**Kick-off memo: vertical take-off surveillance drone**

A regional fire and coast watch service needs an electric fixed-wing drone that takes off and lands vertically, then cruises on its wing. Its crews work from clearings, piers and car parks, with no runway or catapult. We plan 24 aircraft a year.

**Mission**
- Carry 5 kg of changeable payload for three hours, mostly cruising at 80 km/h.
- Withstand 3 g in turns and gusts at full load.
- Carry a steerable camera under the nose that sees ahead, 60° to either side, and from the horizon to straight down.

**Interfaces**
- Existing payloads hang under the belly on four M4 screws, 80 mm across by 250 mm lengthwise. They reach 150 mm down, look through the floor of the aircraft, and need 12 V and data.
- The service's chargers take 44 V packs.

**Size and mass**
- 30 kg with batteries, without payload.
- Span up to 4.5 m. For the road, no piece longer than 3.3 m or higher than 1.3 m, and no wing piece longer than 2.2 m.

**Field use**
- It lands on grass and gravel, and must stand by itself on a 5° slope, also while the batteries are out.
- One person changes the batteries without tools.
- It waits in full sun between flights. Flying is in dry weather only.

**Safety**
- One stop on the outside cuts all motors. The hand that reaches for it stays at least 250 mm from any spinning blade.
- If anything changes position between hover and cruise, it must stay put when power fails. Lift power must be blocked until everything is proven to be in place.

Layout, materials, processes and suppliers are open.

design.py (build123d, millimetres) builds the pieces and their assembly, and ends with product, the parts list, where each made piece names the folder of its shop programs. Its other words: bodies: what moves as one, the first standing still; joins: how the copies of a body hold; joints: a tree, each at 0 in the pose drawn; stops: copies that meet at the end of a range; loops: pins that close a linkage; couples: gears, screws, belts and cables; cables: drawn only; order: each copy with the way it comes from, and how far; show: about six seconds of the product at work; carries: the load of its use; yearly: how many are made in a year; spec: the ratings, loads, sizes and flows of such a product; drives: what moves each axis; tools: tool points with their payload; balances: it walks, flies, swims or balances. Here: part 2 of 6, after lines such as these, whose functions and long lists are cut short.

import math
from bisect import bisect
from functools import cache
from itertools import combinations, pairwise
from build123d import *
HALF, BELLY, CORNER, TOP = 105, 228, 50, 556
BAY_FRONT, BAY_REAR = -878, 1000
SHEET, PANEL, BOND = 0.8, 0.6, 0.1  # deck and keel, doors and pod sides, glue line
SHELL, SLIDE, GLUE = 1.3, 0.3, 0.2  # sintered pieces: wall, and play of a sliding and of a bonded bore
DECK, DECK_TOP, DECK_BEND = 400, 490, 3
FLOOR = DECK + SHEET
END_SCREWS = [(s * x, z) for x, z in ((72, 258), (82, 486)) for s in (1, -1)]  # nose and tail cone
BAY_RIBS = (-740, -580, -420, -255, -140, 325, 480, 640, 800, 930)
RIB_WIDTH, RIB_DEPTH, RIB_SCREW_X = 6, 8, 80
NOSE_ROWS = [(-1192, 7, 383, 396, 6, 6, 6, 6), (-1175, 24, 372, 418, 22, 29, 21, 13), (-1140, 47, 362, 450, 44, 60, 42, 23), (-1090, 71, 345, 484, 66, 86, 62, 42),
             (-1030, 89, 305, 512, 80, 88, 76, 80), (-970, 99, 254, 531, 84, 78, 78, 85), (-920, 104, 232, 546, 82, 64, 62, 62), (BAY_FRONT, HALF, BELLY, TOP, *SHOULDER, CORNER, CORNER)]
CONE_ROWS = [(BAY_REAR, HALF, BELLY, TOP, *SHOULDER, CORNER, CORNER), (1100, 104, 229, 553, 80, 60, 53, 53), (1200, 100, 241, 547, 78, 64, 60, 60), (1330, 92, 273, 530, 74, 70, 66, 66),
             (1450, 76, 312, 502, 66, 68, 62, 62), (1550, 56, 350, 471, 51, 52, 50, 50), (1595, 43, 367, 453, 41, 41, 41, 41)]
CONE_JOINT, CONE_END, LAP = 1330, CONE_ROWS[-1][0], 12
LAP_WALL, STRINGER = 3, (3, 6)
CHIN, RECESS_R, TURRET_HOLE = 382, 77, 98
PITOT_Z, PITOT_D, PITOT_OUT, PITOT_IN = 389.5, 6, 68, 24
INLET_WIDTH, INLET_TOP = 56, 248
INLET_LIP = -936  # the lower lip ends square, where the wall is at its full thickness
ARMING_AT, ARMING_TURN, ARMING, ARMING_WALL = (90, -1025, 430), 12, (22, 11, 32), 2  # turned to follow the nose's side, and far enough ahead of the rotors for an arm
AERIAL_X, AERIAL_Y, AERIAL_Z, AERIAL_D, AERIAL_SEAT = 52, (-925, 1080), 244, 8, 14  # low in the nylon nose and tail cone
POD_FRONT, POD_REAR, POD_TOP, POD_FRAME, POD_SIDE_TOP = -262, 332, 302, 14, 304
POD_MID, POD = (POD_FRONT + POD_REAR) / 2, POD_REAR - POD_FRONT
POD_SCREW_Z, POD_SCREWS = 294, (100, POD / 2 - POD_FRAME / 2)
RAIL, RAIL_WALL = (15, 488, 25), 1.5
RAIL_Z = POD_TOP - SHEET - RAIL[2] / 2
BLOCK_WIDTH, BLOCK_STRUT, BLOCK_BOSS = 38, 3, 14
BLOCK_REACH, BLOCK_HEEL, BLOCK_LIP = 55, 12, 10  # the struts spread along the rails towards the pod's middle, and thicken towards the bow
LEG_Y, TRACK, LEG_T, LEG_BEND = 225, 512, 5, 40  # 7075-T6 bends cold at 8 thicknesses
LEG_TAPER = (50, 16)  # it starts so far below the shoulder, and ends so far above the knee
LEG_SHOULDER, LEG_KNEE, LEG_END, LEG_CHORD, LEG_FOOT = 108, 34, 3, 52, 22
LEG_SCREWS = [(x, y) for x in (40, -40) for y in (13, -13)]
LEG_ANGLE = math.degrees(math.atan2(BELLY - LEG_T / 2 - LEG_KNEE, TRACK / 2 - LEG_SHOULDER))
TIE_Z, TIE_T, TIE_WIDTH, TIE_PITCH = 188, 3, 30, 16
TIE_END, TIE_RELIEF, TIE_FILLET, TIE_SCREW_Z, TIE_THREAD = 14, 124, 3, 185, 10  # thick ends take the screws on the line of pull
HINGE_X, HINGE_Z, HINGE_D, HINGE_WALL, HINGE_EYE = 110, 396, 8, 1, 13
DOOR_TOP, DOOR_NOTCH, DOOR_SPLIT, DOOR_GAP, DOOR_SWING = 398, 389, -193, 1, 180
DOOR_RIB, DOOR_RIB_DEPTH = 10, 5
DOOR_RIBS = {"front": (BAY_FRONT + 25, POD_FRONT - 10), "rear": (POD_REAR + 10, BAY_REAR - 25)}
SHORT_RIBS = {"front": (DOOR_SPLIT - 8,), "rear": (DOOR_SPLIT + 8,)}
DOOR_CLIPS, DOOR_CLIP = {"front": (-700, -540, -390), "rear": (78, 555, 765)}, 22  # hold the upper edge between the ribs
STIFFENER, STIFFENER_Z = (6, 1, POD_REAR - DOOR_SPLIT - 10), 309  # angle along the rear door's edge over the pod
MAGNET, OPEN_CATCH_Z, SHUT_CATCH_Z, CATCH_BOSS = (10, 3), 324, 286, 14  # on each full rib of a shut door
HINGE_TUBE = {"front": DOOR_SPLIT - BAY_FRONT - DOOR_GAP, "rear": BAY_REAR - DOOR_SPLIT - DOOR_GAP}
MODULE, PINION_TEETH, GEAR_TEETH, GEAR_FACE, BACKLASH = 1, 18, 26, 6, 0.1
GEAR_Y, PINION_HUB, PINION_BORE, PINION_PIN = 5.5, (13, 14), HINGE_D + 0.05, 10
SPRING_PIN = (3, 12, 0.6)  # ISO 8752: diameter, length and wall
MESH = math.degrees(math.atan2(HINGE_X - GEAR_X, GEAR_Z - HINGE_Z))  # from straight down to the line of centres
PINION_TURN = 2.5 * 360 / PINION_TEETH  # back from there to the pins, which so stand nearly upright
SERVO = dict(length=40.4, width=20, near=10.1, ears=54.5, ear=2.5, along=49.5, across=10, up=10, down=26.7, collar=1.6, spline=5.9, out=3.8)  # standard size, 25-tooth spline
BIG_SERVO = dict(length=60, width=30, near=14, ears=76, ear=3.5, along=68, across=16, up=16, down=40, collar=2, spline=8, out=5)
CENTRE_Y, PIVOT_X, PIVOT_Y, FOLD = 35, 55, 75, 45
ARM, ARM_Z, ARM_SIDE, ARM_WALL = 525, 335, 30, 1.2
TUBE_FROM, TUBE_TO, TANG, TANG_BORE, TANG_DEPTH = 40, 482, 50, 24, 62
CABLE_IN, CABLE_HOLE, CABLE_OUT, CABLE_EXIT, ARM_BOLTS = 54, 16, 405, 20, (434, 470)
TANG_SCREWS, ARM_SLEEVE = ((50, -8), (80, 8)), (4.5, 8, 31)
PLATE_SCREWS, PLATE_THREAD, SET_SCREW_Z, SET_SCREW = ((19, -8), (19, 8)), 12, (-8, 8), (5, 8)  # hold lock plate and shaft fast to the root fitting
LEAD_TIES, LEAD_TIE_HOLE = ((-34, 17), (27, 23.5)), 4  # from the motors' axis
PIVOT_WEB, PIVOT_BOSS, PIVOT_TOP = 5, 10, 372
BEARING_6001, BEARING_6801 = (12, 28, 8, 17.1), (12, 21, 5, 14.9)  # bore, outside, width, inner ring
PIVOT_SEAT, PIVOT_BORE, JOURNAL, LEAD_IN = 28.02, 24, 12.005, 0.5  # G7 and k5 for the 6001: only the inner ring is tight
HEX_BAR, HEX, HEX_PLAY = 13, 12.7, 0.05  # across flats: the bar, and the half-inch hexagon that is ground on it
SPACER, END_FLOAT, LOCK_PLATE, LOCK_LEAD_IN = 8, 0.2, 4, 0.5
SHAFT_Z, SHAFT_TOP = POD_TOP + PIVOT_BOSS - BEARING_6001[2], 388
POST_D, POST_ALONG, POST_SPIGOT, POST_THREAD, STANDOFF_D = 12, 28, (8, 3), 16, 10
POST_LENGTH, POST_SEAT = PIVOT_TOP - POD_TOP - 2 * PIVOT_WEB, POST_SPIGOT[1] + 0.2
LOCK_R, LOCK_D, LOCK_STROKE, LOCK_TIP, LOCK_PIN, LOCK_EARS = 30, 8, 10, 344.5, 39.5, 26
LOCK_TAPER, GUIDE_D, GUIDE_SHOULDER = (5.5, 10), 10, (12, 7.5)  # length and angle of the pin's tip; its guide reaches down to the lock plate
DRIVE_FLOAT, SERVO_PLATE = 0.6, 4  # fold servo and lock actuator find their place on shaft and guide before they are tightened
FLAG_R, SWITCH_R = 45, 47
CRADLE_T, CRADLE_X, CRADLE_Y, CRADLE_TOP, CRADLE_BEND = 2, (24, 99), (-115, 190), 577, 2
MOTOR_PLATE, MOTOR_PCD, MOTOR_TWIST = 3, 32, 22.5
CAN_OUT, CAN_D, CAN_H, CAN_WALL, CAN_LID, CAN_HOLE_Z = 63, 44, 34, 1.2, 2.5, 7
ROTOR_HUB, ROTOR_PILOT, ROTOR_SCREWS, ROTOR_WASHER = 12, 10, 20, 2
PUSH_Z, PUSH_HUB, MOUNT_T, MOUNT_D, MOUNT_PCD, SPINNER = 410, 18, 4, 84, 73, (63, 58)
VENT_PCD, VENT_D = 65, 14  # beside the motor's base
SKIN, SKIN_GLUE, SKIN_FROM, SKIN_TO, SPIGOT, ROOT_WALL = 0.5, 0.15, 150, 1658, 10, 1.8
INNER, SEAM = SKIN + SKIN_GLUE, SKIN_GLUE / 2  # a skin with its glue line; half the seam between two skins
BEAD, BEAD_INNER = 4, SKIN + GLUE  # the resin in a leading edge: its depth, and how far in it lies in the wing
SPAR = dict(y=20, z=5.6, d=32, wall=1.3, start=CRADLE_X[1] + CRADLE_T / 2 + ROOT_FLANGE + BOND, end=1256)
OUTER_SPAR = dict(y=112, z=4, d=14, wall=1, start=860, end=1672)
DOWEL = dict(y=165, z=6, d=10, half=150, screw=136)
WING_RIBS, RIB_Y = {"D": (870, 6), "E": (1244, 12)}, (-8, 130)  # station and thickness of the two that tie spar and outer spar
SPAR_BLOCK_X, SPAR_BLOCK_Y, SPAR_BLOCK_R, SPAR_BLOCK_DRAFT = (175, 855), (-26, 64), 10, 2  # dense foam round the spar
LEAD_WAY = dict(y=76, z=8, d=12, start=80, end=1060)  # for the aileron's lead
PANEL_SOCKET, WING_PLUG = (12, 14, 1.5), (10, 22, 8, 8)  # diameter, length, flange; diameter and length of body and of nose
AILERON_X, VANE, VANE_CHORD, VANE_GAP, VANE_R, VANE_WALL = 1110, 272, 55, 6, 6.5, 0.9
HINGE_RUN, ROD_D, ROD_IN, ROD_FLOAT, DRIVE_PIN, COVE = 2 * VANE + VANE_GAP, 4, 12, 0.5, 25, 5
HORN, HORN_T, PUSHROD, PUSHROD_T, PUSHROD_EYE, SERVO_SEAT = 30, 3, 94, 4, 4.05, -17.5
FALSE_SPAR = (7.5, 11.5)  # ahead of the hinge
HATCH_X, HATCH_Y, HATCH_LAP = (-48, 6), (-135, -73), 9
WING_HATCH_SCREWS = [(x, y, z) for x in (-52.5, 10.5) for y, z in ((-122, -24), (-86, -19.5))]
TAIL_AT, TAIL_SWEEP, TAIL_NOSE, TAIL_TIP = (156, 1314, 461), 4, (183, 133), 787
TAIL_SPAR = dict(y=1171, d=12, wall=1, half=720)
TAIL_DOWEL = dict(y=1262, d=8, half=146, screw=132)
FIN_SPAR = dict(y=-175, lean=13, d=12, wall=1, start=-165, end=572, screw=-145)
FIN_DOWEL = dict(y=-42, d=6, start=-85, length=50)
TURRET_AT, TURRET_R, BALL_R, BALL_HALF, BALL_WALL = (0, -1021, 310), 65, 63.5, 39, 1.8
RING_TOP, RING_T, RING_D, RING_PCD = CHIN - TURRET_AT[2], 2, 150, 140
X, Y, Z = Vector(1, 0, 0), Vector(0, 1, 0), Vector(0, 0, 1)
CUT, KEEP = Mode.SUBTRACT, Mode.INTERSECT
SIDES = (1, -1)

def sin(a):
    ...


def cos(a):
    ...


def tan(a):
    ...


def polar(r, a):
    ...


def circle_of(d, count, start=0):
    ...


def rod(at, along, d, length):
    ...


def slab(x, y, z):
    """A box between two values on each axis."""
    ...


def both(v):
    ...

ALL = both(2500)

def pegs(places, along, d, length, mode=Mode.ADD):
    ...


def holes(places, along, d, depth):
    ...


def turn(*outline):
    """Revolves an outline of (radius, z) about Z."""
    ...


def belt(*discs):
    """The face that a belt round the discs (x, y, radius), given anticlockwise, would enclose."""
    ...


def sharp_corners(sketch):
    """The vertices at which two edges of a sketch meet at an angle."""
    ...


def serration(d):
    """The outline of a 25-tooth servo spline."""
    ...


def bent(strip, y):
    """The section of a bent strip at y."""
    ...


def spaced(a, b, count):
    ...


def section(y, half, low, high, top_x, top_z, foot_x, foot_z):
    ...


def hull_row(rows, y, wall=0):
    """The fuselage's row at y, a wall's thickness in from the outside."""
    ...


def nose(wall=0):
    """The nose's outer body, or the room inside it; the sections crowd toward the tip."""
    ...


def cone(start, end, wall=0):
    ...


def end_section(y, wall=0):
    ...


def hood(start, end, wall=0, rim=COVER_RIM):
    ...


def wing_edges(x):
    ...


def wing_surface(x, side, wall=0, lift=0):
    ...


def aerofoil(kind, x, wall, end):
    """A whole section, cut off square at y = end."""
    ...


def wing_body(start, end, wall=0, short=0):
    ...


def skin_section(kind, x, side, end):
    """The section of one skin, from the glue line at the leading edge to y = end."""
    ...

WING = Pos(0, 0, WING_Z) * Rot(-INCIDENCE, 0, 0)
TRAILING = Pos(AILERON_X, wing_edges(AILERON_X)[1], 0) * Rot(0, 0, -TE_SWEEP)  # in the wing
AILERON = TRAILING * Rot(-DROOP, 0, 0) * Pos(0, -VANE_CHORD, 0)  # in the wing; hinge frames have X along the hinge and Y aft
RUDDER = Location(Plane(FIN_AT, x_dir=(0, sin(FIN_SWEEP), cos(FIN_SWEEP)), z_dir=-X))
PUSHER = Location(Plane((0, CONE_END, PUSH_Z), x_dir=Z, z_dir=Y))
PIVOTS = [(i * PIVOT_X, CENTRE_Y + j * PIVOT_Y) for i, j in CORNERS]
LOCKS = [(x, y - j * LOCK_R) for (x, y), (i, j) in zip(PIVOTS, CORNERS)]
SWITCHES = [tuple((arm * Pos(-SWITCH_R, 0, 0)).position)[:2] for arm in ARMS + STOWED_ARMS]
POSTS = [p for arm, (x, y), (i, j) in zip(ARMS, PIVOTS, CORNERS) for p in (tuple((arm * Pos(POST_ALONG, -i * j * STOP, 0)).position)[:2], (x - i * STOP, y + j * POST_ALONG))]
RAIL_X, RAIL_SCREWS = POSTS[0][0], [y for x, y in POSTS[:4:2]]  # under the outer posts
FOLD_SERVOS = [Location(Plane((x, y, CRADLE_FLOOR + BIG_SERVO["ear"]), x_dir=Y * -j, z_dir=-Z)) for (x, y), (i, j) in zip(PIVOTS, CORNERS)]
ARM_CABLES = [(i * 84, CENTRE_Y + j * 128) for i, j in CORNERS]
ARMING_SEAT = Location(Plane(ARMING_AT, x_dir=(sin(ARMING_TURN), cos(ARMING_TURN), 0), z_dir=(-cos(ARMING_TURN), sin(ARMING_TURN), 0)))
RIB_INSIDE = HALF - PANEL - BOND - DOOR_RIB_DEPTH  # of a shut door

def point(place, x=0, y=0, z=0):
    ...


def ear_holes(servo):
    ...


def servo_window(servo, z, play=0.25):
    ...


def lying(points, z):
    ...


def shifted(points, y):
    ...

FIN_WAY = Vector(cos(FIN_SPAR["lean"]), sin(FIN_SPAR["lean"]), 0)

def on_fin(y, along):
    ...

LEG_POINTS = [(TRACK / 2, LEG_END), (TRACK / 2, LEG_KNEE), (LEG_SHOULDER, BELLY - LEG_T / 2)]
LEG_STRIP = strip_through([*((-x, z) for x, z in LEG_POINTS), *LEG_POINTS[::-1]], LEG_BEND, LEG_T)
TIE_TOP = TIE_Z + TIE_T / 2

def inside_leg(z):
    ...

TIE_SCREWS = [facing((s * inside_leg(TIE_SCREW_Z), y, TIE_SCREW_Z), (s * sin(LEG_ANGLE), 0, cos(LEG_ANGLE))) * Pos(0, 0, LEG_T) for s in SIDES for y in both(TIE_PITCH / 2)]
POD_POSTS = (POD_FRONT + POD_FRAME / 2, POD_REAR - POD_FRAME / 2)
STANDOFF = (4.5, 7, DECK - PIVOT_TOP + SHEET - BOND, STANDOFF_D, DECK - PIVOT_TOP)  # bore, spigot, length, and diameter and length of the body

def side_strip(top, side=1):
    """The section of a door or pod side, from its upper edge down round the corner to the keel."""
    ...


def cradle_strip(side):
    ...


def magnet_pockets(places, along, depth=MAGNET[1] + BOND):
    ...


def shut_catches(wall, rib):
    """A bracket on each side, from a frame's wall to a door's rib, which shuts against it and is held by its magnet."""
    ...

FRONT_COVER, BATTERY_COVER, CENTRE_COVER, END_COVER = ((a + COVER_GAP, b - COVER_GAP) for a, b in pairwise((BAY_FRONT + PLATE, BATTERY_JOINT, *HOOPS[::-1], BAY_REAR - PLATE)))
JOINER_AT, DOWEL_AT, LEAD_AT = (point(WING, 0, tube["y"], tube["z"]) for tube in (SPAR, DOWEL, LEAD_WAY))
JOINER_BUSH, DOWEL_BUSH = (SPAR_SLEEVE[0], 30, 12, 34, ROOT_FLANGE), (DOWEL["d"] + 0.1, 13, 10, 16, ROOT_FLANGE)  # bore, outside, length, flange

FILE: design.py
def make_pod_side():
    with BuildPart() as side:
        extrude(bent(side_strip(POD_SIDE_TOP), -POD / 2), POD, Y)
        holes([(HALF - 1, s * y, POD_SCREW_Z) for y in POD_SCREWS for s in SIDES], X, 3.4, 2)
    return side.part


def make_pod_frame():
    """Closes an end of the pod, which lies at +Y; its post carries the cradle for two stowed arms."""
    half, fork = POD_FRAME / 2, PIVOT_X - ARM_SIDE / 2 - 3
    with BuildPart() as frame:
        extrude(end_section(-half, SHEET + BOND), POD_FRAME, Y)
        add(slab(ALL, ALL, (POD_TOP, 600)), mode=CUT)
        add(Solid.extrude(end_section(1.6 - half, SHEET + 2), Y * POD_FRAME).intersect(slab(ALL, ALL, (0, POD_TOP - 3))), mode=CUT)
        add(slab(both(80), (half - 2, half + 10), (POD_TOP - 3, POD_TOP - SHEET - BOND)))  # ledge for the roof
        add([slab((s * 92, s * (HALF - PANEL)), both(half), (POD_SCREW_Z - 5, POD_TOP)) for s in SIDES])
        add(slab(both(9), both(half), (BELLY + 2, DECK - RIB_DEPTH)))
        add([slab(both(6), (2 - half, half), z) for z in ((BELLY + 4, POD_TOP - 4), (POD_TOP + 2, DECK - 26))], mode=CUT)
        with BuildSketch(Plane.XZ):
            jaw, mouth, tip = ARM_SIDE / 2 + 0.5, fork + 17, fork + 23
            side = [(9, -jaw - 12), (tip, -jaw - 5), (tip, -jaw - 2), (mouth, -jaw), (fork, -jaw), (fork, jaw), (mouth, jaw), (tip, jaw + 2), (tip, jaw + 5), (9, jaw + 5)]
            with Locations((0, ARM_Z)):
                Polygon(*side, *((-x, z) for x, z in side[::-1]), align=None)
                with Locations([(s * 21, 0) for s in SIDES]):
                    RectangleRounded(18, 28, 5, mode=CUT)
        extrude(amount=3, both=True)
        for s in SIDES:
            holes([(s * (HALF - PANEL), 0, POD_SCREW_Z)], X * -s, 4, 7)
        holes([(0, 0, DECK - RIB_DEPTH)], -Z, 2.3, 14)
        shut_catches(1 - half, DOOR_RIBS["front"][1] - POD_POSTS[0])
    return frame.part


def make_leg_block():
    """Two struts, tied by a web, carry a leg bow's load and drag up to the rails; the pod's middle lies at +Y, and the bow's nuts lie captive in its seats."""
    low, high, seat = BELLY + SHEET, RAIL_Z - RAIL[2] / 2 - BOND, LEG_SCREWS[0][0]
    inner, outer, spread = RAIL_X - RAIL[0] / 2 - BOND, RAIL_X + RAIL[0] / 2 - 1, 1.5 * BLOCK_STRUT
    strut = [(seat - 6, low), (seat + 6, low), (seat + 6, low + 2), (RAIL_X + spread, high - 3), (outer, high - 3), (outer, high), (inner, high), (inner, high + BLOCK_LIP), (inner - 2, high + BLOCK_LIP),
             (inner - 2, high - 3), (RAIL_X, high - 3), (seat + 6, low + BLOCK_HEEL), (seat - 6, low + BLOCK_HEEL / 2)]
    flare = [(-BLOCK_WIDTH / 2, low), (BLOCK_WIDTH / 2, low), (BLOCK_WIDTH / 2, low + 2), (BLOCK_REACH, high - 8), (BLOCK_REACH, high + BLOCK_LIP), (-BLOCK_WIDTH / 2, high + BLOCK_LIP)]
    with BuildPart() as block:
        with BuildSketch(Plane.XZ):
            Polygon((-seat - 4, low), (seat + 4, low), (RAIL_X + 2, high - 2), (-RAIL_X - 2, high - 2), align=None)
            with Locations((0, low + 21)):
                RectangleRounded(48, 22, 10, mode=CUT)
        extrude(amount=1, both=True)
        add([slab(both(inner), both(6), (high - 3, high)), slab(both(seat), both(6), (low, low + 3))])
        with BuildSketch(Plane.XZ):
            Polygon(*strut, align=None)
            mirror(about=Plane.YZ)
        extrude(amount=BLOCK_REACH, both=True)
        with BuildSketch(Plane.YZ):
            Polygon(*flare, align=None)
        extrude(amount=HALF, both=True, mode=KEEP)
        pegs(lying(LEG_SCREWS, low), Z, 11.6, BLOCK_BOSS + 4)
        with BuildSketch(Plane.XY.offset(low + BLOCK_BOSS)):
            with Locations(LEG_SCREWS):
                RegularPolygon((7 + GLUE) / 2, 6, major_radius=False, rotation=30)
        extrude(amount=4, mode=CUT)
        holes(lying(LEG_SCREWS, low), Z, 4.5, BLOCK_BOSS)
    return block.part


def make_leg_bow():
    slope = Plane((LEG_SHOULDER, 0, BELLY - LEG_T / 2), x_dir=(cos(LEG_ANGLE), 0, -sin(LEG_ANGLE)), z_dir=(sin(LEG_ANGLE), 0, cos(LEG_ANGLE)))
    length = math.dist(*LEG_POINTS[1:])
    with BuildPart() as bow:
        extrude(bent(LEG_STRIP, -LEG_CHORD / 2), LEG_CHORD, Y)
        for s in SIDES:
            taper = [(LEG_TAPER[0], s * LEG_CHORD / 2), (length - LEG_TAPER[1], s * LEG_FOOT / 2), (length + 60, s * LEG_FOOT / 2), (length + 60, s * LEG_CHORD), (LEG_TAPER[0], s * LEG_CHORD)]
            waste = Solid.extrude(Face(Wire.make_polygon([slope.from_local_coords((*p, -40)) for p in taper])), slope.z_dir * 60)
            add([waste, waste.mirror(Plane.YZ)], mode=CUT)
        holes(lying(LEG_SCREWS, BELLY), -Z, 4.5, LEG_T)
        add([at * rod((0, 0, 1), -Z, 4.5, LEG_T + 2) for at in TIE_SCREWS], mode=CUT)
    return bow.part


def make_leg_tie():
    low = TIE_TOP - TIE_END
    with BuildPart() as tie:
        with BuildSketch(Plane.XZ):
            Polygon(*((s * inside_leg(z), z) for s, z in ((-1, low), (1, low), (1, TIE_TOP), (-1, TIE_TOP))), align=None)
            with Locations((0, low)):
                RectangleRounded(2 * TIE_RELIEF, 2 * (TIE_END - TIE_T), TIE_FILLET, mode=CUT)
        extrude(amount=TIE_WIDTH / 2, both=True)
        add([at * rod((0, 0, 0), -Z, 4, LEG_T + TIE_THREAD) for at in TIE_SCREWS], mode=CUT)
    return tie.part


def cradle(side):
    """Doubles the deck over the pivots, carries fold servos and locks, and rises to the wing's joiner and dowel."""
    with BuildPart() as angle:
        extrude(bent(cradle_strip(side), CRADLE_Y[0]), CRADLE_Y[1] - CRADLE_Y[0], Y)
        with BuildSketch(Plane.YZ):
            Polygon((CRADLE_Y[0], DECK), (CRADLE_Y[1], DECK), (CRADLE_Y[1], DOWEL_AT.Z + 13), (JOINER_AT.Y + 20, CRADLE_TOP), (JOINER_AT.Y - 20, CRADLE_TOP), (CRADLE_Y[0], DECK + 25), align=None)
            for at, d in ((JOINER_AT, JOINER_BUSH[1] + GLUE), (DOWEL_AT, DOWEL_BUSH[1] + GLUE), (LEAD_AT, PANEL_SOCKET[0] + GLUE), (Vector(0, -22, 452), 64), (Vector(0, 98, 478), 116)):
                with Locations((at.Y, at.Z)):
                    Circle(d / 2, mode=CUT)
        extrude(amount=110, both=True, mode=KEEP)
        add([at * servo_window(BIG_SERVO, (0, 10), DRIVE_FLOAT) for at in FOLD_SERVOS], mode=CUT)
        with BuildSketch(Plane.XY.offset(FLOOR)):
            for places, d in ((POSTS, 4.5), (ARM_CABLES, CABLE_HOLE), (LOCKS, LOCK_D + 2), (FOLD_SERVO_SCREWS + LOCK_SCREWS, 3.4)):
                with Locations(places):
                    Circle(d / 2)
            with Locations((side * PIVOT_X, CENTRE_Y)):
                RectangleRounded(36, 40, 12)
        extrude(amount=CRADLE_T, mode=CUT)
    return angle.part


def make_left_cradle():
    return cradle(1)


def make_right_cradle():
    return cradle(-1)


FOLD_SERVO_SCREWS = [tuple(point(at, *p))[:2] for at in FOLD_SERVOS for p in ear_holes(BIG_SERVO)]
LOCK_SCREWS = [(x + s * LOCK_EARS / 2, y) for x, y in LOCKS for s in SIDES]
INNER_TAPS, OUTER_TAPS = ear_holes(BIG_SERVO)[:2] + [(LOCK_R, y) for y in both(LOCK_EARS / 2)], ear_holes(BIG_SERVO)[2:]  # about a pivot, with the lock at +X


def servo_plate(taps, start, end, width):
    """Bonded under a cradle, it takes the screws of a fold servo's ear, and of the lock actuator if that is next to it."""
    with BuildPart() as plate:
        with BuildSketch():
            with Locations(((start + end) / 2, 0)):
                RectangleRounded(end - start, width, 3)
            with Locations(taps):
                Circle(1.5, mode=CUT)
            with Locations((LOCK_R, 0)):
                Circle(LOCK_D / 2 + 1, mode=CUT)
        extrude(amount=SERVO_PLATE)
    return plate.part


def make_inner_servo_plate():
    return servo_plate(INNER_TAPS, BIG_SERVO["near"] + DRIVE_FLOAT, LOCK_R + 8.5, LOCK_EARS + 8)


def make_outer_servo_plate():
    edge = BIG_SERVO["near"] - BIG_SERVO["length"] - DRIVE_FLOAT
    return servo_plate(OUTER_TAPS, edge - 9, edge, BIG_SERVO["across"] + 9)


def flanged_bush(bore, d, length, flange, high):
    with BuildPart() as bush:
        turn((bore / 2 + LEAD_IN, 0), (flange / 2, 0), (flange / 2, high), (d / 2, high), (d / 2, length), (bore / 2, length), (bore / 2, LEAD_IN))
    return bush.part


def make_joiner_bush():
    return flanged_bush(*JOINER_BUSH)


def make_dowel_bush():
    return flanged_bush(*DOWEL_BUSH)


def end_frames(rows, y, inward):
    """The bands across the open end of nose or tail cone, with bosses for four M4 inserts."""
    band = Solid.extrude(Face(section(y, *hull_row(rows, y + 3 * inward, SHELL / 2)[1:])), Y * 3 * inward)
    add(band.cut(slab(ALL, ALL, (272, 474)), slab(both(62), ALL, (250, 524))))
    pegs([(x, y, z) for x, z in END_SCREWS], Y * inward, 11, 12)
    holes([(x, y, z) for x, z in END_SCREWS], Y * inward, 5, 10)


def aerial_seats(y, body):
    """Two sockets on the floor of nose or tail cone."""
    add([rod((x, y, BELLY), Z, AERIAL_D + 4, AERIAL_Z + AERIAL_SEAT - BELLY).intersect(body).solid() for x in both(AERIAL_X)])
    holes([(x, y, AERIAL_Z) for x in both(AERIAL_X)], Z, AERIAL_D + GLUE, AERIAL_SEAT)


def recess(wall):
    """The room for the turret under the chin."""
    under = (0, CHIN + wall)
    return rod((0, TURRET_AT[1], 0), Z, 2 * (RECESS_R + wall), under[1]).fuse(slab(both(150), (-1300, TURRET_AT[1] + 12 + wall), under)).clean()


RING_SCREWS = circle_of(RING_PCD, 4, 45)


def make_nose():
    with BuildPart() as shell:
        add(nose())
        add(recess(0), mode=CUT)
        add(nose(SHELL).cut(recess(2 * SHELL)), mode=CUT)
        holes([(0, TURRET_AT[1], CHIN)], Z, TURRET_HOLE, 4)
        pegs(lying(shifted(RING_SCREWS, TURRET_AT[1]), CHIN), Z, 9, 9)
        holes(lying(shifted(RING_SCREWS, TURRET_AT[1]), CHIN), Z, 4, 7)
        end_frames(NOSE_ROWS, BAY_FRONT, -1)
        add(slab(both(INLET_WIDTH / 2), (TURRET_AT[1], INLET_LIP), (BELLY, INLET_TOP)), mode=CUT)  # cooling air
        pegs([(0, NOSE_ROWS[0][0] + 6, PITOT_Z)], Y, 10, PITOT_IN - 4)
        holes([(0, NOSE_ROWS[0][0], PITOT_Z)], Y, PITOT_D + GLUE, PITOT_IN + 4)
        aerial_seats(AERIAL_Y[0], nose(SHELL / 2))
        with BuildSketch(Plane(ARMING_SEAT).offset(-ARMING_WALL)):  # a flat pad for the arming socket
            RectangleRounded(ARMING[2] + 20, ARMING[1] + 11, 6)
        extrude(amount=ARMING_WALL + 5)
        add([ARMING_SEAT * slab(both(ARMING[2] / 2 + 6), both(ARMING[1] / 2 + 2), (0, 9)), ARMING_SEAT * slab(both(ARMING[0] / 2 + 0.5), both(ARMING[1] / 2 + 0.5), both(9)),
             *(ARMING_SEAT * rod((x, 0, 0), -Z, 3.4, 9) for x in both(ARMING[2] / 2))], mode=CUT)
    return shell.part


def cone_room(start, end, levels):
    """The room inside the tail cone, less a stringer along top and bottom and one along each side at each level."""
    half = STRINGER[0] / 2
    return [*cone(start, end, SHELL).cut(slab(both(half), ALL, ALL), *(slab(ALL, ALL, (z - half, z + half)) for z in levels)).solids(), cone(start, end, STRINGER[1])]


def make_front_cone():
    """The front half of the tail cone, with sockets for the spars of tailplane and fin."""
    core = cone(BAY_REAR + 4, CONE_JOINT - LAP, SHELL / 2)
    across = [((-110, tube["y"], TAIL_AT[2]), tube["d"]) for tube in (TAIL_SPAR, TAIL_DOWEL)]
    sockets = [(on_fin(FIN_SPAR["y"], FIN_SPAR["start"]), FIN_SPAR["d"]), (on_fin(FIN_DOWEL["y"], FIN_DOWEL["start"]), FIN_DOWEL["d"])]
    lock, foot = on_fin(FIN_SPAR["y"], FIN_SPAR["screw"]), point(RUDDER, *sockets[0][0])
    square = Vector(-FIN_WAY.Y, FIN_WAY.X, 0)
    with BuildPart() as shell:
        add(cone(BAY_REAR, CONE_JOINT))
        add(cone(CONE_JOINT, CONE_JOINT + LAP, LAP_WALL + BOND))
        for room in (*cone_room(BAY_REAR - 1, CONE_JOINT - 4, (350, TAIL_AT[2])), cone(CONE_JOINT - 5, CONE_JOINT + LAP + 1, 2 * LAP_WALL + 0.5)):
            add(room, mode=CUT)
        with BuildPart(mode=Mode.PRIVATE) as inside:
            add([rod(at, X, d + 3.4, 220) for at, d in across])
            add([RUDDER * rod(at - FIN_WAY * 3, FIN_WAY, d + 4, 160) for at, d in sockets])
            add([rod((-110, foot.Y + 1, foot.Z + 4), X, 9, 220), RUDDER * rod(lock - square * 9, square, 8, 27)])
            add(slab(both(0.7), (foot.Y + 10, TAIL_DOWEL["y"]), (TAIL_AT[2], 600)).cut(rod((-5, 1115, 505), X, 64, 10), rod((-5, 1195, 504), X, 48, 10)))
            add(slab(ALL, (TAIL_SPAR["y"] - 0.7, TAIL_SPAR["y"] + 0.7), ALL).cut(cone(TAIL_SPAR["y"] - 2, TAIL_SPAR["y"] + 2, 14)))
            add(core, mode=KEEP)
        add(inside.part)
        end_frames(CONE_ROWS, BAY_REAR, 1)
        aerial_seats(AERIAL_Y[1], core)
        add([rod(at, X, d + play, 220) for (at, d), play in zip(across, (GLUE, SLIDE))], mode=CUT)
        add([RUDDER * rod(at, FIN_WAY, d + SLIDE, 170) for at, d in sockets], mode=CUT)
        add([RUDDER * rod(lock - square * 9, square, 3.2, 9), RUDDER * rod(lock, square, 2.3, 18)], mode=CUT)
        holes([(-110, 1215, TAIL_AT[2])], X, 14, 220)  # servo leads
        holes([(0, 1140, 530)], Z, 14, 30)
    return shell.part


def make_rear_cone():
    with BuildPart() as shell:
        add(cone(CONE_JOINT, CONE_END))
        for room in (*cone_room(CONE_JOINT + LAP + 4, CONE_END - 10, (PUSH_Z,)), cone(CONE_JOINT - 1, CONE_JOINT + LAP + 1, LAP_WALL), cone(CONE_JOINT, CONE_JOINT + LAP + 5, STRINGER[1] + 0.5)):
            add(room, mode=CUT)
        add(PUSHER * rod((0, 0, 0), -Z, 60, 11), mode=CUT)
        add([PUSHER * rod((*p, 0), -Z, 5, 10.5) for p in circle_of(MOUNT_PCD, 4, 45)], mode=CUT)
        add([PUSHER * rod((*p, 0), -Z, VENT_D, 36) for p in circle_of(VENT_PCD, 4)], mode=CUT)
    return shell.part


# ---------------------------------------------------------------- doors, drawn shut

def door_span(end):
    return (BAY_FRONT + GEAR_Y, DOOR_SPLIT - DOOR_GAP) if end == "front" else (DOOR_SPLIT + DOOR_GAP, BAY_REAR - GEAR_Y)


def door(end, side):
    start, stop = door_span(end)
    notches = [(y, RIB_WIDTH + 1.5) for y in BAY_RIBS] + [(y, DOOR_RIB + 0.4) for y in DOOR_RIBS[end] + SHORT_RIBS[end] + DOOR_CLIPS[end]]
    with BuildPart() as panel:
        extrude(bent(side_strip(DOOR_TOP, side), start), stop - start, Y)
        add(slab(ALL, (POD_FRONT - DOOR_GAP, POD_REAR + DOOR_GAP), (0, POD_SIDE_TOP + DOOR_GAP)), mode=CUT)
        add([slab(ALL, (y - w / 2, y + w / 2), (DOOR_NOTCH, DECK)) for y, w in notches if start < y < stop], mode=CUT)
        add([slab(ALL, (y - 20, y + 20), (HINGE_Z - 11, DECK)) for y in (BAY_FRONT, BAY_REAR)], mode=CUT)  # pinion
        add(slab(ALL, (DOOR_SPLIT - DOOR_GAP - 3, DOOR_SPLIT + DOOR_GAP + 3), (DOOR_NOTCH, DECK)), mode=CUT)
    return panel.part


def make_front_left_door():
    return door("front", 1)


def make_rear_left_door():
    return door("rear", 1)


def make_front_right_door():
    return door("front", -1)


def make_rear_right_door():
    return door("rear", -1)


def door_rib(run, pinned=True, catches=()):
    lean = Vector(sin(MESH - PINION_TURN), 0, -cos(MESH - PINION_TURN))
    with BuildPart() as rib:
        extrude(bent(((RIB_INSIDE + DOOR_RIB_DEPTH / 2, DECK - 2), -90, run, DOOR_RIB_DEPTH), -DOOR_RIB / 2), DOOR_RIB, Y)
        with BuildSketch(Plane.XZ):
            with Locations((HINGE_X, HINGE_Z)):
                Circle(HINGE_EYE / 2)
            Polygon((HALF - 2, DOOR_NOTCH + 0.6), (HINGE_X, DOOR_NOTCH + 0.6), (HINGE_X, DECK - 2), (HALF - 2, DECK - 2), align=None)
        extrude(amount=DOOR_RIB / 2, both=True)
        holes([(HINGE_X, -DOOR_RIB, HINGE_Z)], Y, HINGE_D + GLUE, 2 * DOOR_RIB)
        if pinned:
            holes([Vector(HINGE_X, 0, HINGE_Z) - lean * HINGE_EYE], lean, SPRING_PIN[0], 2 * HINGE_EYE)
        for z, depth in catches:
            pegs([(RIB_INSIDE, 0, z)], X, CATCH_BOSS, DOOR_RIB_DEPTH)
            magnet_pockets([(RIB_INSIDE + DOOR_RIB_DEPTH, 0, z)], -X, depth)
    return rib.part


CATCHES = ((OPEN_CATCH_Z, MAGNET[1] + BOND), (SHUT_CATCH_Z, MAGNET[1] + 0.5))  # height and depth of the pockets, which the door's sheet closes


def make_door_rib():
    """Its upper magnet holds the door open, through the sheet, and its lower one holds it shut."""
    return door_rib([DECK - 2 - BELLY - CORNER, (-52, CORNER - PANEL - BOND - DOOR_RIB_DEPTH)], catches=CATCHES)


def make_short_door_rib():
    return door_rib([DECK - 2 - POD_SIDE_TOP - 4])


def make_door_clip():
    return door_rib([DOOR_CLIP], pinned=False)


def make_door_stiffener():
    leg, wall, length = STIFFENER
    with BuildPart() as angle:
        with BuildSketch(Plane.XZ):
            Polygon((0, 0), (leg, 0), (leg, wall), (wall, wall), (wall, leg), (0, leg), align=None)
        extrude(amount=length / 2, both=True)
    return angle.part


OPEN_FACE, DOOR_STOP_Z = 2 * HINGE_X - HALF, 2 * HINGE_Z - OPEN_CATCH_Z


def make_door_stop():
    """Bonded to the deck's wall behind each full rib; the open door lies against it and is held by its magnet."""
    with BuildPart() as stop:
        with BuildSketch(Plane.XY.offset(DOOR_STOP_Z)):
            Polygon((HALF + BOND, -18), (OPEN_FACE, -CATCH_BOSS / 2), (OPEN_FACE, CATCH_BOSS / 2), (HALF + BOND, 18), align=None)
        extrude(amount=CATCH_BOSS / 2, both=True)
        magnet_pockets([(OPEN_FACE, 0, DOOR_STOP_Z)], -X)
    return stop.part


def tube(d, wall, start, end):
    """A length of tube along X."""
    with BuildPart() as length:
        with BuildSketch(Plane.YZ.offset(start)):
            Circle(d / 2)
            if wall:
                Circle(d / 2 - wall, mode=CUT)
        extrude(amount=end - start)
    return length.part


def hinge_pins(end):
    """Along a hinge tube from the bay's end: the pinion's pin, and one for each rib."""
    return [GEAR_Y + PINION_PIN, *(y - BAY_FRONT if end == "front" else BAY_REAR - y for y in DOOR_RIBS[end] + SHORT_RIBS[end])]


def hinge_tube(end):
    with BuildPart() as hinge:
        add(tube(HINGE_D, HINGE_WALL, 0, HINGE_TUBE[end]))
        holes([(x, 0, -HINGE_D) for x in hinge_pins(end)], Z, SPRING_PIN[0], 2 * HINGE_D)
    return hinge.part


def make_front_hinge_tube():
    return hinge_tube("front")


def make_rear_hinge_tube():
    return hinge_tube("rear")


def gear_outline(teeth):
    """Involute teeth of 20 degrees, the first on +X."""
    pitch = MODULE * teeth / 2
    base, tip, root = pitch * cos(20), pitch + MODULE, pitch - 1.25 * MODULE
    involute = lambda r: math.degrees(math.tan(a := math.acos(min(base / r, 1))) - a)
    half = lambda r: 90 / teeth - math.degrees(BACKLASH / 2 / pitch) + involute(pitch) - involute(r)
    radii, edges = spaced(max(base, root), tip, 4), []
    for a in spaced(0, 360, teeth + 1)[:-1]:
        rise, fall = ([polar(r, a + s * half(r)) for r in radii[::-s]] for s in (-1, 1))
        edges += [Edge.make_line(polar(root, a - half(root)), rise[0]), Edge.make_spline([Vector(p) for p in rise]), Edge.make_three_point_arc(rise[-1], polar(tip, a), fall[0]),
                  Edge.make_spline([Vector(p) for p in fall]), Edge.make_line(fall[-1], polar(root, a + half(root))),
                  Edge.make_three_point_arc(polar(root, a + half(root)), polar(root, a + 180 / teeth), polar(root, a + 360 / teeth - half(root)))]
    return Face(Wire(edges))


def make_door_pinion():
    with BuildPart() as pinion:
        extrude(gear_outline(PINION_TEETH), GEAR_FACE, Z)
        pegs([(0, 0, 0)], Z, *PINION_HUB)
        holes([(0, 0, 0)], Z, PINION_BORE, PINION_HUB[1])
        holes([(-PINION_HUB[0], 0, PINION_PIN)], X, SPRING_PIN[0], 2 * PINION_HUB[0])
    return pinion.part


GEAR_WEB, GEAR_RECESS = SERVO["out"] - 0.2, 12


def make_door_gear():
    with BuildPart() as gear:
        extrude(gear_outline(GEAR_TEETH), GEAR_FACE, Z)
        with BuildSketch():
            Polygon(*serration(SERVO["spline"] + 0.05), align=None)
        extrude(amount=GEAR_FACE, mode=CUT)
        holes([(0, 0, GEAR_WEB)], Z, GEAR_RECESS, GEAR_FACE)
    return gear.part


# ---------------------------------------------------------------- pivots and arms

PLATE_PIVOTS, PLATE_POSTS, PLATE_LOCKS, PLATE_SWITCHES = (shifted(places, -CENTRE_Y) for places in (PIVOTS, POSTS, LOCKS, SWITCHES))


def anticlockwise(discs, about):
    return sorted(discs, key=lambda d: math.atan2(d[1] - about[1], d[0] - about[0]))


def pivot_bosses():
    return [belt((*pivot, 18), (*lock, 7)) for pivot, lock in zip(PLATE_PIVOTS, PLATE_LOCKS)]


def pivot_outline():
    with BuildSketch() as outline:
        for k, pivot in enumerate(PLATE_PIVOTS):
            add(belt(*anticlockwise([(*PLATE_POSTS[2 * k], 9), (*PLATE_POSTS[2 * k + 1], 9), (*PLATE_LOCKS[k], 9), (*PLATE_SWITCHES[k], 7)], pivot)))
        with Locations([(0, s * PIVOT_Y) for s in SIDES]):
            Rectangle(2 * PIVOT_X, 14)
        with Locations([(s * PIVOT_X, 0) for s in SIDES]):
            Rectangle(18, 2 * PIVOT_Y)
        fillet(sharp_corners(outline), 5)
    return outline.sketch


def make_pivot_plate():
    """One of the two plates that carry the eight pivot bearings."""
    with BuildPart() as plate:
        extrude(pivot_outline(), PIVOT_WEB, Z)
        extrude(pivot_bosses(), PIVOT_BOSS, Z)
        holes(lying(PLATE_PIVOTS, PIVOT_BOSS), -Z, PIVOT_SEAT, BEARING_6001[2])
        for places, d in ((PLATE_PIVOTS, PIVOT_BORE), (PLATE_LOCKS, GUIDE_D), (PLATE_POSTS, 4.5), (PLATE_SWITCHES, 3.4)):
            holes(lying(places, 0), Z, d, PIVOT_BOSS)
        holes(lying(PLATE_POSTS, PIVOT_WEB), -Z, POST_SPIGOT[0], POST_SEAT)
        chamfer([e for e in plate.edges().filter_by(GeomType.CIRCLE).group_by(Axis.Z)[-1] if e.is_closed], LEAD_IN)
    return plate.part


POST_OUTLINE = [(0, -POST_SPIGOT[1]), (POST_SPIGOT[0] / 2 - 0.5, -POST_SPIGOT[1]), (POST_SPIGOT[0] / 2 - 0.02, 0.5 - POST_SPIGOT[1]), (POST_SPIGOT[0] / 2 - 0.02, 0), (POST_D / 2, 0)]


def make_post():
    """Spaces the pivot plates and stops an arm."""
    with BuildPart() as post:
        turn(*POST_OUTLINE, *((r, POST_LENGTH - z) for r, z in POST_OUTLINE[::-1]))
        holes([(0, 0, -POST_SPIGOT[1]), (0, 0, POST_LENGTH + POST_SPIGOT[1] - POST_THREAD)], Z, 4, POST_THREAD)
    return post.part


def sleeve(bore, d, length):
    with BuildPart() as ring:
        turn((bore / 2, 0), (d / 2, 0), (d / 2, length), (bore / 2, length))
    return ring.part


SHAFT_SPACER = (BEARING_6001[0] + 0.2, 17, SPACER - END_FLOAT / 2)  # bore, outside, length
GUIDE_BUSH = (LOCK_D, GUIDE_D - 0.04, GUIDE_SHOULDER[1] + PIVOT_BOSS, *GUIDE_SHOULDER)

def make_standoff():
    """Its spigot is bonded into the deck."""
    return flanged_bush(*STANDOFF)


def make_guide_bush():
    """Set into the upper pivot plate with retaining compound, and greased."""
    return flanged_bush(*GUIDE_BUSH)


def make_shaft_spacer():
    return sleeve(*SHAFT_SPACER)


HEX_FROM = BEARING_6001[2] + SPACER
HEX_TO, SHAFT_LENGTH, SOCKET = HEX_FROM + ARM_SIDE + LOCK_PLATE, SHAFT_TOP - SHAFT_Z, (5.5, 9, 7.4)  # depth of the spline, diameter of its lead-in and of the bore
JOURNAL_END, NECK_D = HEX_TO + HEX_FROM + 1, 11.6


def make_fold_shaft():
    """Hollow hexagon bar with ground flats, two journals and a socket for the servo's spline."""
    r, mouth = JOURNAL / 2, SOCKET[1] / 2
    with BuildPart() as shaft:
        turn((0, 0), (r - LEAD_IN, 0), (r, LEAD_IN), (r, JOURNAL_END), (NECK_D / 2, JOURNAL_END + 1), (NECK_D / 2, SHAFT_LENGTH - 0.3), (NECK_D / 2 - 0.3, SHAFT_LENGTH), (mouth, SHAFT_LENGTH), (0, SHAFT_LENGTH - mouth))
        with BuildSketch(Plane.XY.offset(HEX_FROM)):
            RegularPolygon(HEX / 2, 6, major_radius=False)
        extrude(amount=HEX_TO - HEX_FROM)
        with BuildSketch(Plane.XY.offset(SHAFT_LENGTH)):
            Polygon(*serration(BIG_SERVO["spline"] + 0.05), align=None)
        extrude(amount=-SOCKET[0], mode=CUT)
        holes([(0, 0, SHAFT_LENGTH)], -Z, SOCKET[2], SHAFT_LENGTH)
    return shaft.part


def hexagon_hole():
    with BuildSketch() as hole:
        RegularPolygon((HEX + HEX_PLAY) / 2, 6, major_radius=False)
    return hole.sketch


TANG_SIDE, TANG_POINT = ARM_SIDE - 2 * ARM_WALL - 0.2, TANG_BORE / 2 / tan(70)


def make_root_fitting():
    half = ARM_SIDE / 2
    with BuildPart() as fitting:
        add([rod((0, 0, -half), Z, ARM_SIDE, ARM_SIDE), slab((0, TUBE_FROM), both(half), both(half))])
        with BuildSketch(Plane.YZ.offset(TUBE_FROM)):
            RectangleRounded(TANG_SIDE, TANG_SIDE, 2)
        extrude(amount=TANG)
        holes([(TUBE_FROM + TANG, 0, 0)], -X, TANG_BORE, TANG_DEPTH)
        add(Solid.make_cone(TANG_BORE / 2, 0, TANG_POINT, Plane((TUBE_FROM + TANG - TANG_DEPTH, 0, 0), z_dir=-X)), mode=CUT)
        chamfer(fitting.edges().group_by(Axis.X)[-1], LEAD_IN)
        extrude(hexagon_hole(), half, both=True, mode=CUT)
        holes([(CABLE_IN, 0, 0)], Z, CABLE_HOLE, half)
        holes([(x, -half, z) for x, z in TANG_SCREWS], Y, 3, ARM_SIDE)
        holes(lying(PLATE_SCREWS, half), -Z, 4, PLATE_THREAD)
        holes([(0, 0, z) for z in SET_SCREW_Z], Y, SET_SCREW[0], half)
    return fitting.part


LOCK_HOLES = [polar(LOCK_R, 180 + k * FOLD) for k in (-1, 0, 1)]


def make_lock_plate():
    """Bolted to the root fitting; it has holes for the lock pin, out and stowed, on either side of the aircraft, and the switches' flag."""
    hub = (0, 0, 11.5)
    with BuildPart() as plate:
        with BuildSketch():
            add([belt(hub, *((*p, 7.5) for p in LOCK_HOLES)), belt(hub, *((*p, 5) for p in PLATE_SCREWS))])
            with Locations((-FLAG_R + 5, 0)):
                Rectangle(10, 6)
            add(hexagon_hole(), mode=CUT)
            for places, d in ((LOCK_HOLES, LOCK_D), (PLATE_SCREWS, 4.5), ([polar(19, 180 + a) for a in both(FOLD / 2)], 9)):
                with Locations(places):
                    Circle(d / 2, mode=CUT)
        extrude(amount=LOCK_PLATE)
        chamfer([e for e in plate.edges().filter_by(GeomType.CIRCLE).group_by(Axis.Z)[-1] if e.is_closed and math.isclose(e.radius, LOCK_D / 2)], LOCK_LEAD_IN)
    return plate.part


PIN_THREAD, PIN_R = 9, LOCK_D / 2 - 0.02
PIN_OUTLINE = [(0, 0), (PIN_R - LOCK_TAPER[0] * tan(LOCK_TAPER[1]), 0), (PIN_R, LOCK_TAPER[0]), (PIN_R, LOCK_PIN), (0, LOCK_PIN)]


def make_lock_pin():
    with BuildPart() as pin:
        turn(*PIN_OUTLINE)
        holes([(0, 0, LOCK_PIN)], -Z, 3, PIN_THREAD)
    return pin.part


def make_arm_tube():
    with BuildPart() as arm:
        with BuildSketch(Plane.YZ.offset(TUBE_FROM)):
            RectangleRounded(ARM_SIDE, ARM_SIDE, 2)
            RectangleRounded(ARM_SIDE - 2 * ARM_WALL, ARM_SIDE - 2 * ARM_WALL, 2 - ARM_WALL, mode=CUT)
        extrude(amount=TUBE_TO - TUBE_FROM)
        holes([(CABLE_IN, 0, 0)], Z, CABLE_HOLE, ARM_SIDE)
        holes([(x, -ARM_SIDE, z) for x, z in TANG_SCREWS], Y, 3.4, 2 * ARM_SIDE)
        holes([(CABLE_OUT, 0, 0)], Y, CABLE_EXIT, ARM_SIDE)
        holes([(x, 0, 0) for x in ARM_BOLTS], -Z, ARM_SLEEVE[0], ARM_SIDE)
        holes([(x, 0, 0) for x in ARM_BOLTS], Z, ARM_SLEEVE[1] + 0.1, ARM_SIDE)
    return arm.part


def make_arm_sleeve():
    """Stands on the tube's floor and passes its roof, so that a bolt clamps through solid metal."""
    return sleeve(*ARM_SLEEVE)


CAN_LINK, CAN_LINK_HOLE = (CAN_OUT + 12, 0), 10  # for the jumper between the two controllers


def make_motor_plate():
    """Two of these lie back to back; the heads of each motor's screws sink into the larger holes of the other plate."""
    with BuildPart() as plate:
        with BuildSketch():
            add(belt((0, 0, 32), (CAN_OUT, 0, CAN_D / 2 + 1)))
            add(belt((ARM_BOLTS[0] - ARM + 4, 0, ARM_SIDE / 2), (0, 0, 26)))
            for places, d in ((circle_of(MOTOR_PCD, 4, MOTOR_TWIST), 4.5), (circle_of(MOTOR_PCD, 4, -MOTOR_TWIST), 8.2), ([(0, 0)], 15), ([(x - ARM, 0) for x in ARM_BOLTS], 4.5),
                              ([(CAN_OUT, 0)], 4.5), ([CAN_LINK], CAN_LINK_HOLE + SLIDE), ([(sum(ARM_BOLTS) / 2 - ARM, 0), (-38, 0), (36, 0)], 16), ([(x, s * y) for x, y in LEAD_TIES for s in SIDES], LEAD_TIE_HOLE)):
                with Locations(places):
                    Circle(d / 2, mode=CUT)
        extrude(amount=MOTOR_PLATE)
    return plate.part


CAN_HOLES, CAN_HOLE = (115, 180, 245), 11


def make_can():
    """Houses and cools a speed controller."""
    r = CAN_D / 2
    with BuildPart() as can:
        turn((r - CAN_WALL, 0), (r, 0), (r, CAN_H - 1.5), (r - 1.5, CAN_H), (2.25, CAN_H), (2.25, CAN_H - CAN_LID), (r - CAN_WALL, CAN_H - CAN_LID))
        add([rod((0, 0, CAN_HOLE_Z), (*polar(1, a), 0), CAN_HOLE, CAN_D) for a in CAN_HOLES], mode=CUT)
    return can.part


def make_rotor_washer():
    with BuildPart() as washer:
        with BuildSketch():
            Circle(15)
            with Locations(circle_of(ROTOR_SCREWS, 2)):
                Circle(1.7, mode=CUT)
            Circle(2.25, mode=CUT)
        extrude(amount=ROTOR_WASHER)
    return washer.part


MOUNT_OUTLINE = [(7, -2), (29.4, -2), (29.9, -1.5), (29.9, 0), (MOUNT_D / 2, 0), (MOUNT_D / 2, MOUNT_T - 1), (MOUNT_D / 2 - 1, MOUNT_T), (7, MOUNT_T)]
MOUNT_HOLES = ((circle_of(MOTOR_PCD, 4, MOTOR_TWIST), 4.5), (circle_of(MOUNT_PCD, 4, 45), 4.5), (circle_of(VENT_PCD, 4), VENT_D))


def make_pusher_mount():
    """Its pilot centres it in the tail cone; of the larger holes, the top one passes the motor's leads, the others the cooling air."""
    with BuildPart() as mount:
        turn(*MOUNT_OUTLINE)
        for places, d in MOUNT_HOLES:
            holes(lying(places, -2), Z, d, MOUNT_T + 2)
    return mount.part


def make_spinner():
    r, length = SPINNER[0] / 2, SPINNER[1]
    ogive = lambda wall: Face(Wire([Edge.make_line((0, 0, 0), (r - wall, 0, 0)), Edge.make_bezier((r - wall, 0, 0), (r - wall, 0, 0.6 * length), (0.3 * r, 0, length - wall), (0, 0, length - wall)),
                                    Edge.make_line((0, 0, length - wall), (0, 0, 0))]))
    seat = PUSH_HUB + ROTOR_WASHER
    with BuildPart() as spinner:
        revolve(ogive(0), Axis.Z)
        revolve(ogive(1.6), Axis.Z, mode=CUT)
        pegs([(0, 0, seat)], Z, 12, length - seat - 2.4)
        add(slab(ALL, both(15), (0, PUSH_HUB + 3)).cut(rod((0, 0, PUSH_HUB), Z, 14, 9)), mode=CUT)
        holes([(0, 0, seat)], Z, 4.5, 10)
        holes([(0, 0, seat + 10)], Z, 8, length)
    return spinner.part


# ---------------------------------------------------------------- wing, tailplane and fin

def wing_tube(size, play=GLUE, start=None, end=None):
    start, end = size["start"] if start is None else start, size["end"] if end is None else end
    return rod((start, size["y"], size["z"]), X, size["d"] + play, end - start)


NOTCH = (-HORN_T - 2, -VANE_CHORD - COVE)  # inner corner of the aileron's cut-out, from the trailing edge
HORN_ROOM = (1.5, -VANE_CHORD - 14)


def skin_cutouts(side):
    """What is routed out of a wing skin, seen from above."""
    with BuildSketch() as cutouts:
        with Locations(TRAILING):
            with Locations((NOTCH[0] + 300, NOTCH[1] + 50)):
                RectangleRounded(600, 100, 2)
            if side < 0:
                with Locations(((NOTCH[0] + HORN_ROOM[0]) / 2, HORN_ROOM[1] + 15)):
                    RectangleRounded(HORN_ROOM[0] - NOTCH[0], 30, 2)
                with Locations((sum(HATCH_X) / 2, sum(HATCH_Y) / 2 - VANE_CHORD)):
                    RectangleRounded(HATCH_X[1] - HATCH_X[0], HATCH_Y[1] - HATCH_Y[0], 3)
        if side < 0:
            with Locations([tuple(point(AILERON, x, y, z + 2))[:2] for x, y, z in WING_HATCH_SCREWS]):
                Circle(1.75)
    return cutouts.sketch


@cache
def wing_skin(side):
    with BuildPart() as skin:
        loft([Face(skin_section(wing_surface, x, side, wing_edges(x)[1])) for x in spaced(SKIN_FROM + 0.2, SKIN_TO - 0.2, 14)])
        extrude(skin_cutouts(side), 50, both=True, mode=CUT)
    return skin.part


def twin(part):
    """The mirrored piece, for the right side."""
    with BuildPart() as other:
        add(part.mirror(Plane.YZ))
    return other.part


def make_left_upper_skin():
    return wing_skin(1)


def make_left_lower_skin():
    return wing_skin(-1)


def make_right_upper_skin():
    return twin(wing_skin(1))


def make_right_lower_skin():
    return twin(wing_skin(-1))


def wing_rib(x, thickness):
    """Lies in XY: a plywood rib between spar and outer spar, cut to the section at its outer face."""
    flat = Location(Plane.YZ.offset(x + thickness)).inverse()
    with BuildPart() as rib:
        with BuildSketch():
            add(flat * Face(aerofoil(wing_surface, x + thickness, INNER, wing_edges(x + thickness)[1] - 24)))
            with Locations((sum(RIB_Y) / 2, 0)):
                Rectangle(RIB_Y[1] - RIB_Y[0], 99, mode=KEEP)
            for size in (SPAR, OUTER_SPAR, LEAD_WAY):
                if size["start"] < x < size["end"]:
                    with Locations((size["y"], size["z"])):
                        Circle((size["d"] + GLUE) / 2, mode=CUT)
        extrude(amount=thickness)
    return rib.part


def make_wing_rib_d():
    return wing_rib(*WING_RIBS["D"])


def make_wing_rib_e():
    return wing_rib(*WING_RIBS["E"])


def nose_strip(leading_edge, start, end):
    """All that lies less than the bead's depth behind a leading edge, which is given as y for each x."""
    back = Edge.make_spline([Vector(x, leading_edge(x) + INNER + BEAD, -40) for x in spaced(start - 5, end + 5, 12)])
    return Solid.extrude(Face(Wire([back, *Wire.make_polygon([back @ 1, back @ 1 - Y * 300, back @ 0 - Y * 300, back @ 0], close=False).edges()])), Z * 80)


WING_FILL = (SKIN_FROM + SPIGOT + BOND, SKIN_TO - SPIGOT - BOND)
SERVO_BOX, HINGE_BOX = ((HATCH_X[0] - 8, HATCH_X[1] + 8), -150), ((VANE + 1, VANE + VANE_GAP - 1), -82)  # sides and front of the two ribs at the aileron
SERVO_SLEEVE = (2 * SHELL, AILERON_X - 64, AILERON_X + 6)


def wing_nose():
    return nose_strip(lambda x: wing_edges(x)[0], *WING_FILL)


@cache
def make_left_nose_bead():
    """Thickened resin that laps onto both skins behind their seam."""
    with BuildPart() as bead:
        add(wing_body(*WING_FILL, BEAD_INNER, 8))
        add(wing_nose(), mode=KEEP)
    return bead.part


def make_right_nose_bead():
    return twin(make_left_nose_bead())


def spar_block_plan(grow=0):
    """The sides and ends of a spar block, drafted both ways from the spar's axis."""
    with BuildPart(mode=Mode.PRIVATE) as plan:
        with BuildSketch(Plane.XY.offset(SPAR["z"])) as outline:
            with Locations((sum(SPAR_BLOCK_X) / 2, sum(SPAR_BLOCK_Y) / 2)):
                RectangleRounded(*(b - a + 2 * grow for a, b in (SPAR_BLOCK_X, SPAR_BLOCK_Y)), SPAR_BLOCK_R + grow)
        extrude(outline.sketch, 40, both=True, taper=SPAR_BLOCK_DRAFT)
    return plan.part


@cache
def make_left_spar_block():
    """Dense foam: it sets the spar between the skins for the pour, passes the shear between them, and backs the crown where it is squeezed most."""
    with BuildPart() as block:
        add(wing_body(*WING_FILL, INNER, 8))
        add(spar_block_plan(), mode=KEEP)
        add(wing_tube(SPAR), mode=CUT)
    return block.part


def make_right_spar_block():
    return twin(make_left_spar_block())


@cache
def make_left_wing_core():
    """Rigid foam, poured into the closed wing while it lies in the skins' tools; it bonds to skins and spars all over."""
    with BuildPart() as core:
        add(wing_body(*WING_FILL, INNER, 8))
        add(wing_nose(), mode=CUT)
        add(spar_block_plan(BOND), mode=CUT)
        add([AILERON * slab((a - BOND, b + BOND), (front - BOND, 99), both(60)) for (a, b), front in (SERVO_BOX, HINGE_BOX, ((0, HINGE_RUN), -FALSE_SPAR[1] - 0.5))], mode=CUT)
        add([slab((x - BOND, x + t + BOND), (RIB_Y[0] - BOND, RIB_Y[1] + BOND), both(60)) for x, t in WING_RIBS.values()], mode=CUT)
        for bore in (wing_tube(SPAR), wing_tube(OUTER_SPAR), wing_tube(LEAD_WAY), wing_tube(SPAR, SERVO_SLEEVE[0] + GLUE, *SERVO_SLEEVE[1:])):
            add(bore, mode=CUT)
    return core.part


def make_right_wing_core():
    return twin(make_left_wing_core())


DOWEL_SEAT = DOWEL["z"] - 11


@cache
def make_left_wing_root():
    """Fairs the wing into the top cover, and takes the spar, the dowel and the plug."""
    with BuildPart() as root:
        add(wing_body(90, SKIN_FROM))
        add(wing_body(SKIN_FROM, SKIN_FROM + SPIGOT, INNER, 22))
        with BuildPart(mode=Mode.PRIVATE) as room:
            add([wing_body(89, SKIN_FROM - 3, ROOT_WALL, 30), wing_body(SKIN_FROM - 1, SKIN_FROM + SPIGOT + 1, INNER + ROOT_WALL, 44)])
            add([*(wing_tube(size, 2 * ROOT_WALL, 80, 170) for size in (SPAR, DOWEL)), wing_tube(LEAD_WAY, 2, 80, 170), rod((DOWEL["screw"], DOWEL["y"], -20), Z, 12, 25)], mode=CUT)
        add(room.part, mode=CUT)
        add(WING.inverse() * hood(*CENTRE_COVER, -0.3), mode=CUT)
        add(wing_tube(DOWEL, 2 * ROOT_WALL - GLUE, SPAR["start"], SPAR["start"] + 8))  # ends on the dowel's bush
        add([wing_tube(SPAR, start=80), wing_tube(DOWEL, SLIDE, 80, DOWEL["half"] + 1), wing_tube(LEAD_WAY, WING_PLUG[0] + GLUE - LEAD_WAY["d"])], mode=CUT)
        holes([(DOWEL["screw"], DOWEL["y"], DOWEL["z"])], -Z, 4.5, 30)
        holes([(DOWEL["screw"], DOWEL["y"], DOWEL_SEAT)], -Z, 8.4, 20)
    return root.part


def make_right_wing_root():
    return twin(make_left_wing_root())


def hinge_bore(start, end):
    return rod((start, 0, 0), X, ROD_D + SLIDE, end - start)


def hinge_lug():
    """The middle bearing of a control surface, between its two vanes."""
    return Solid.extrude(Plane.YZ.offset(VANE + 1) * belt((-12, 0, 6), (0, 0, 5)), X * (VANE_GAP - 2))
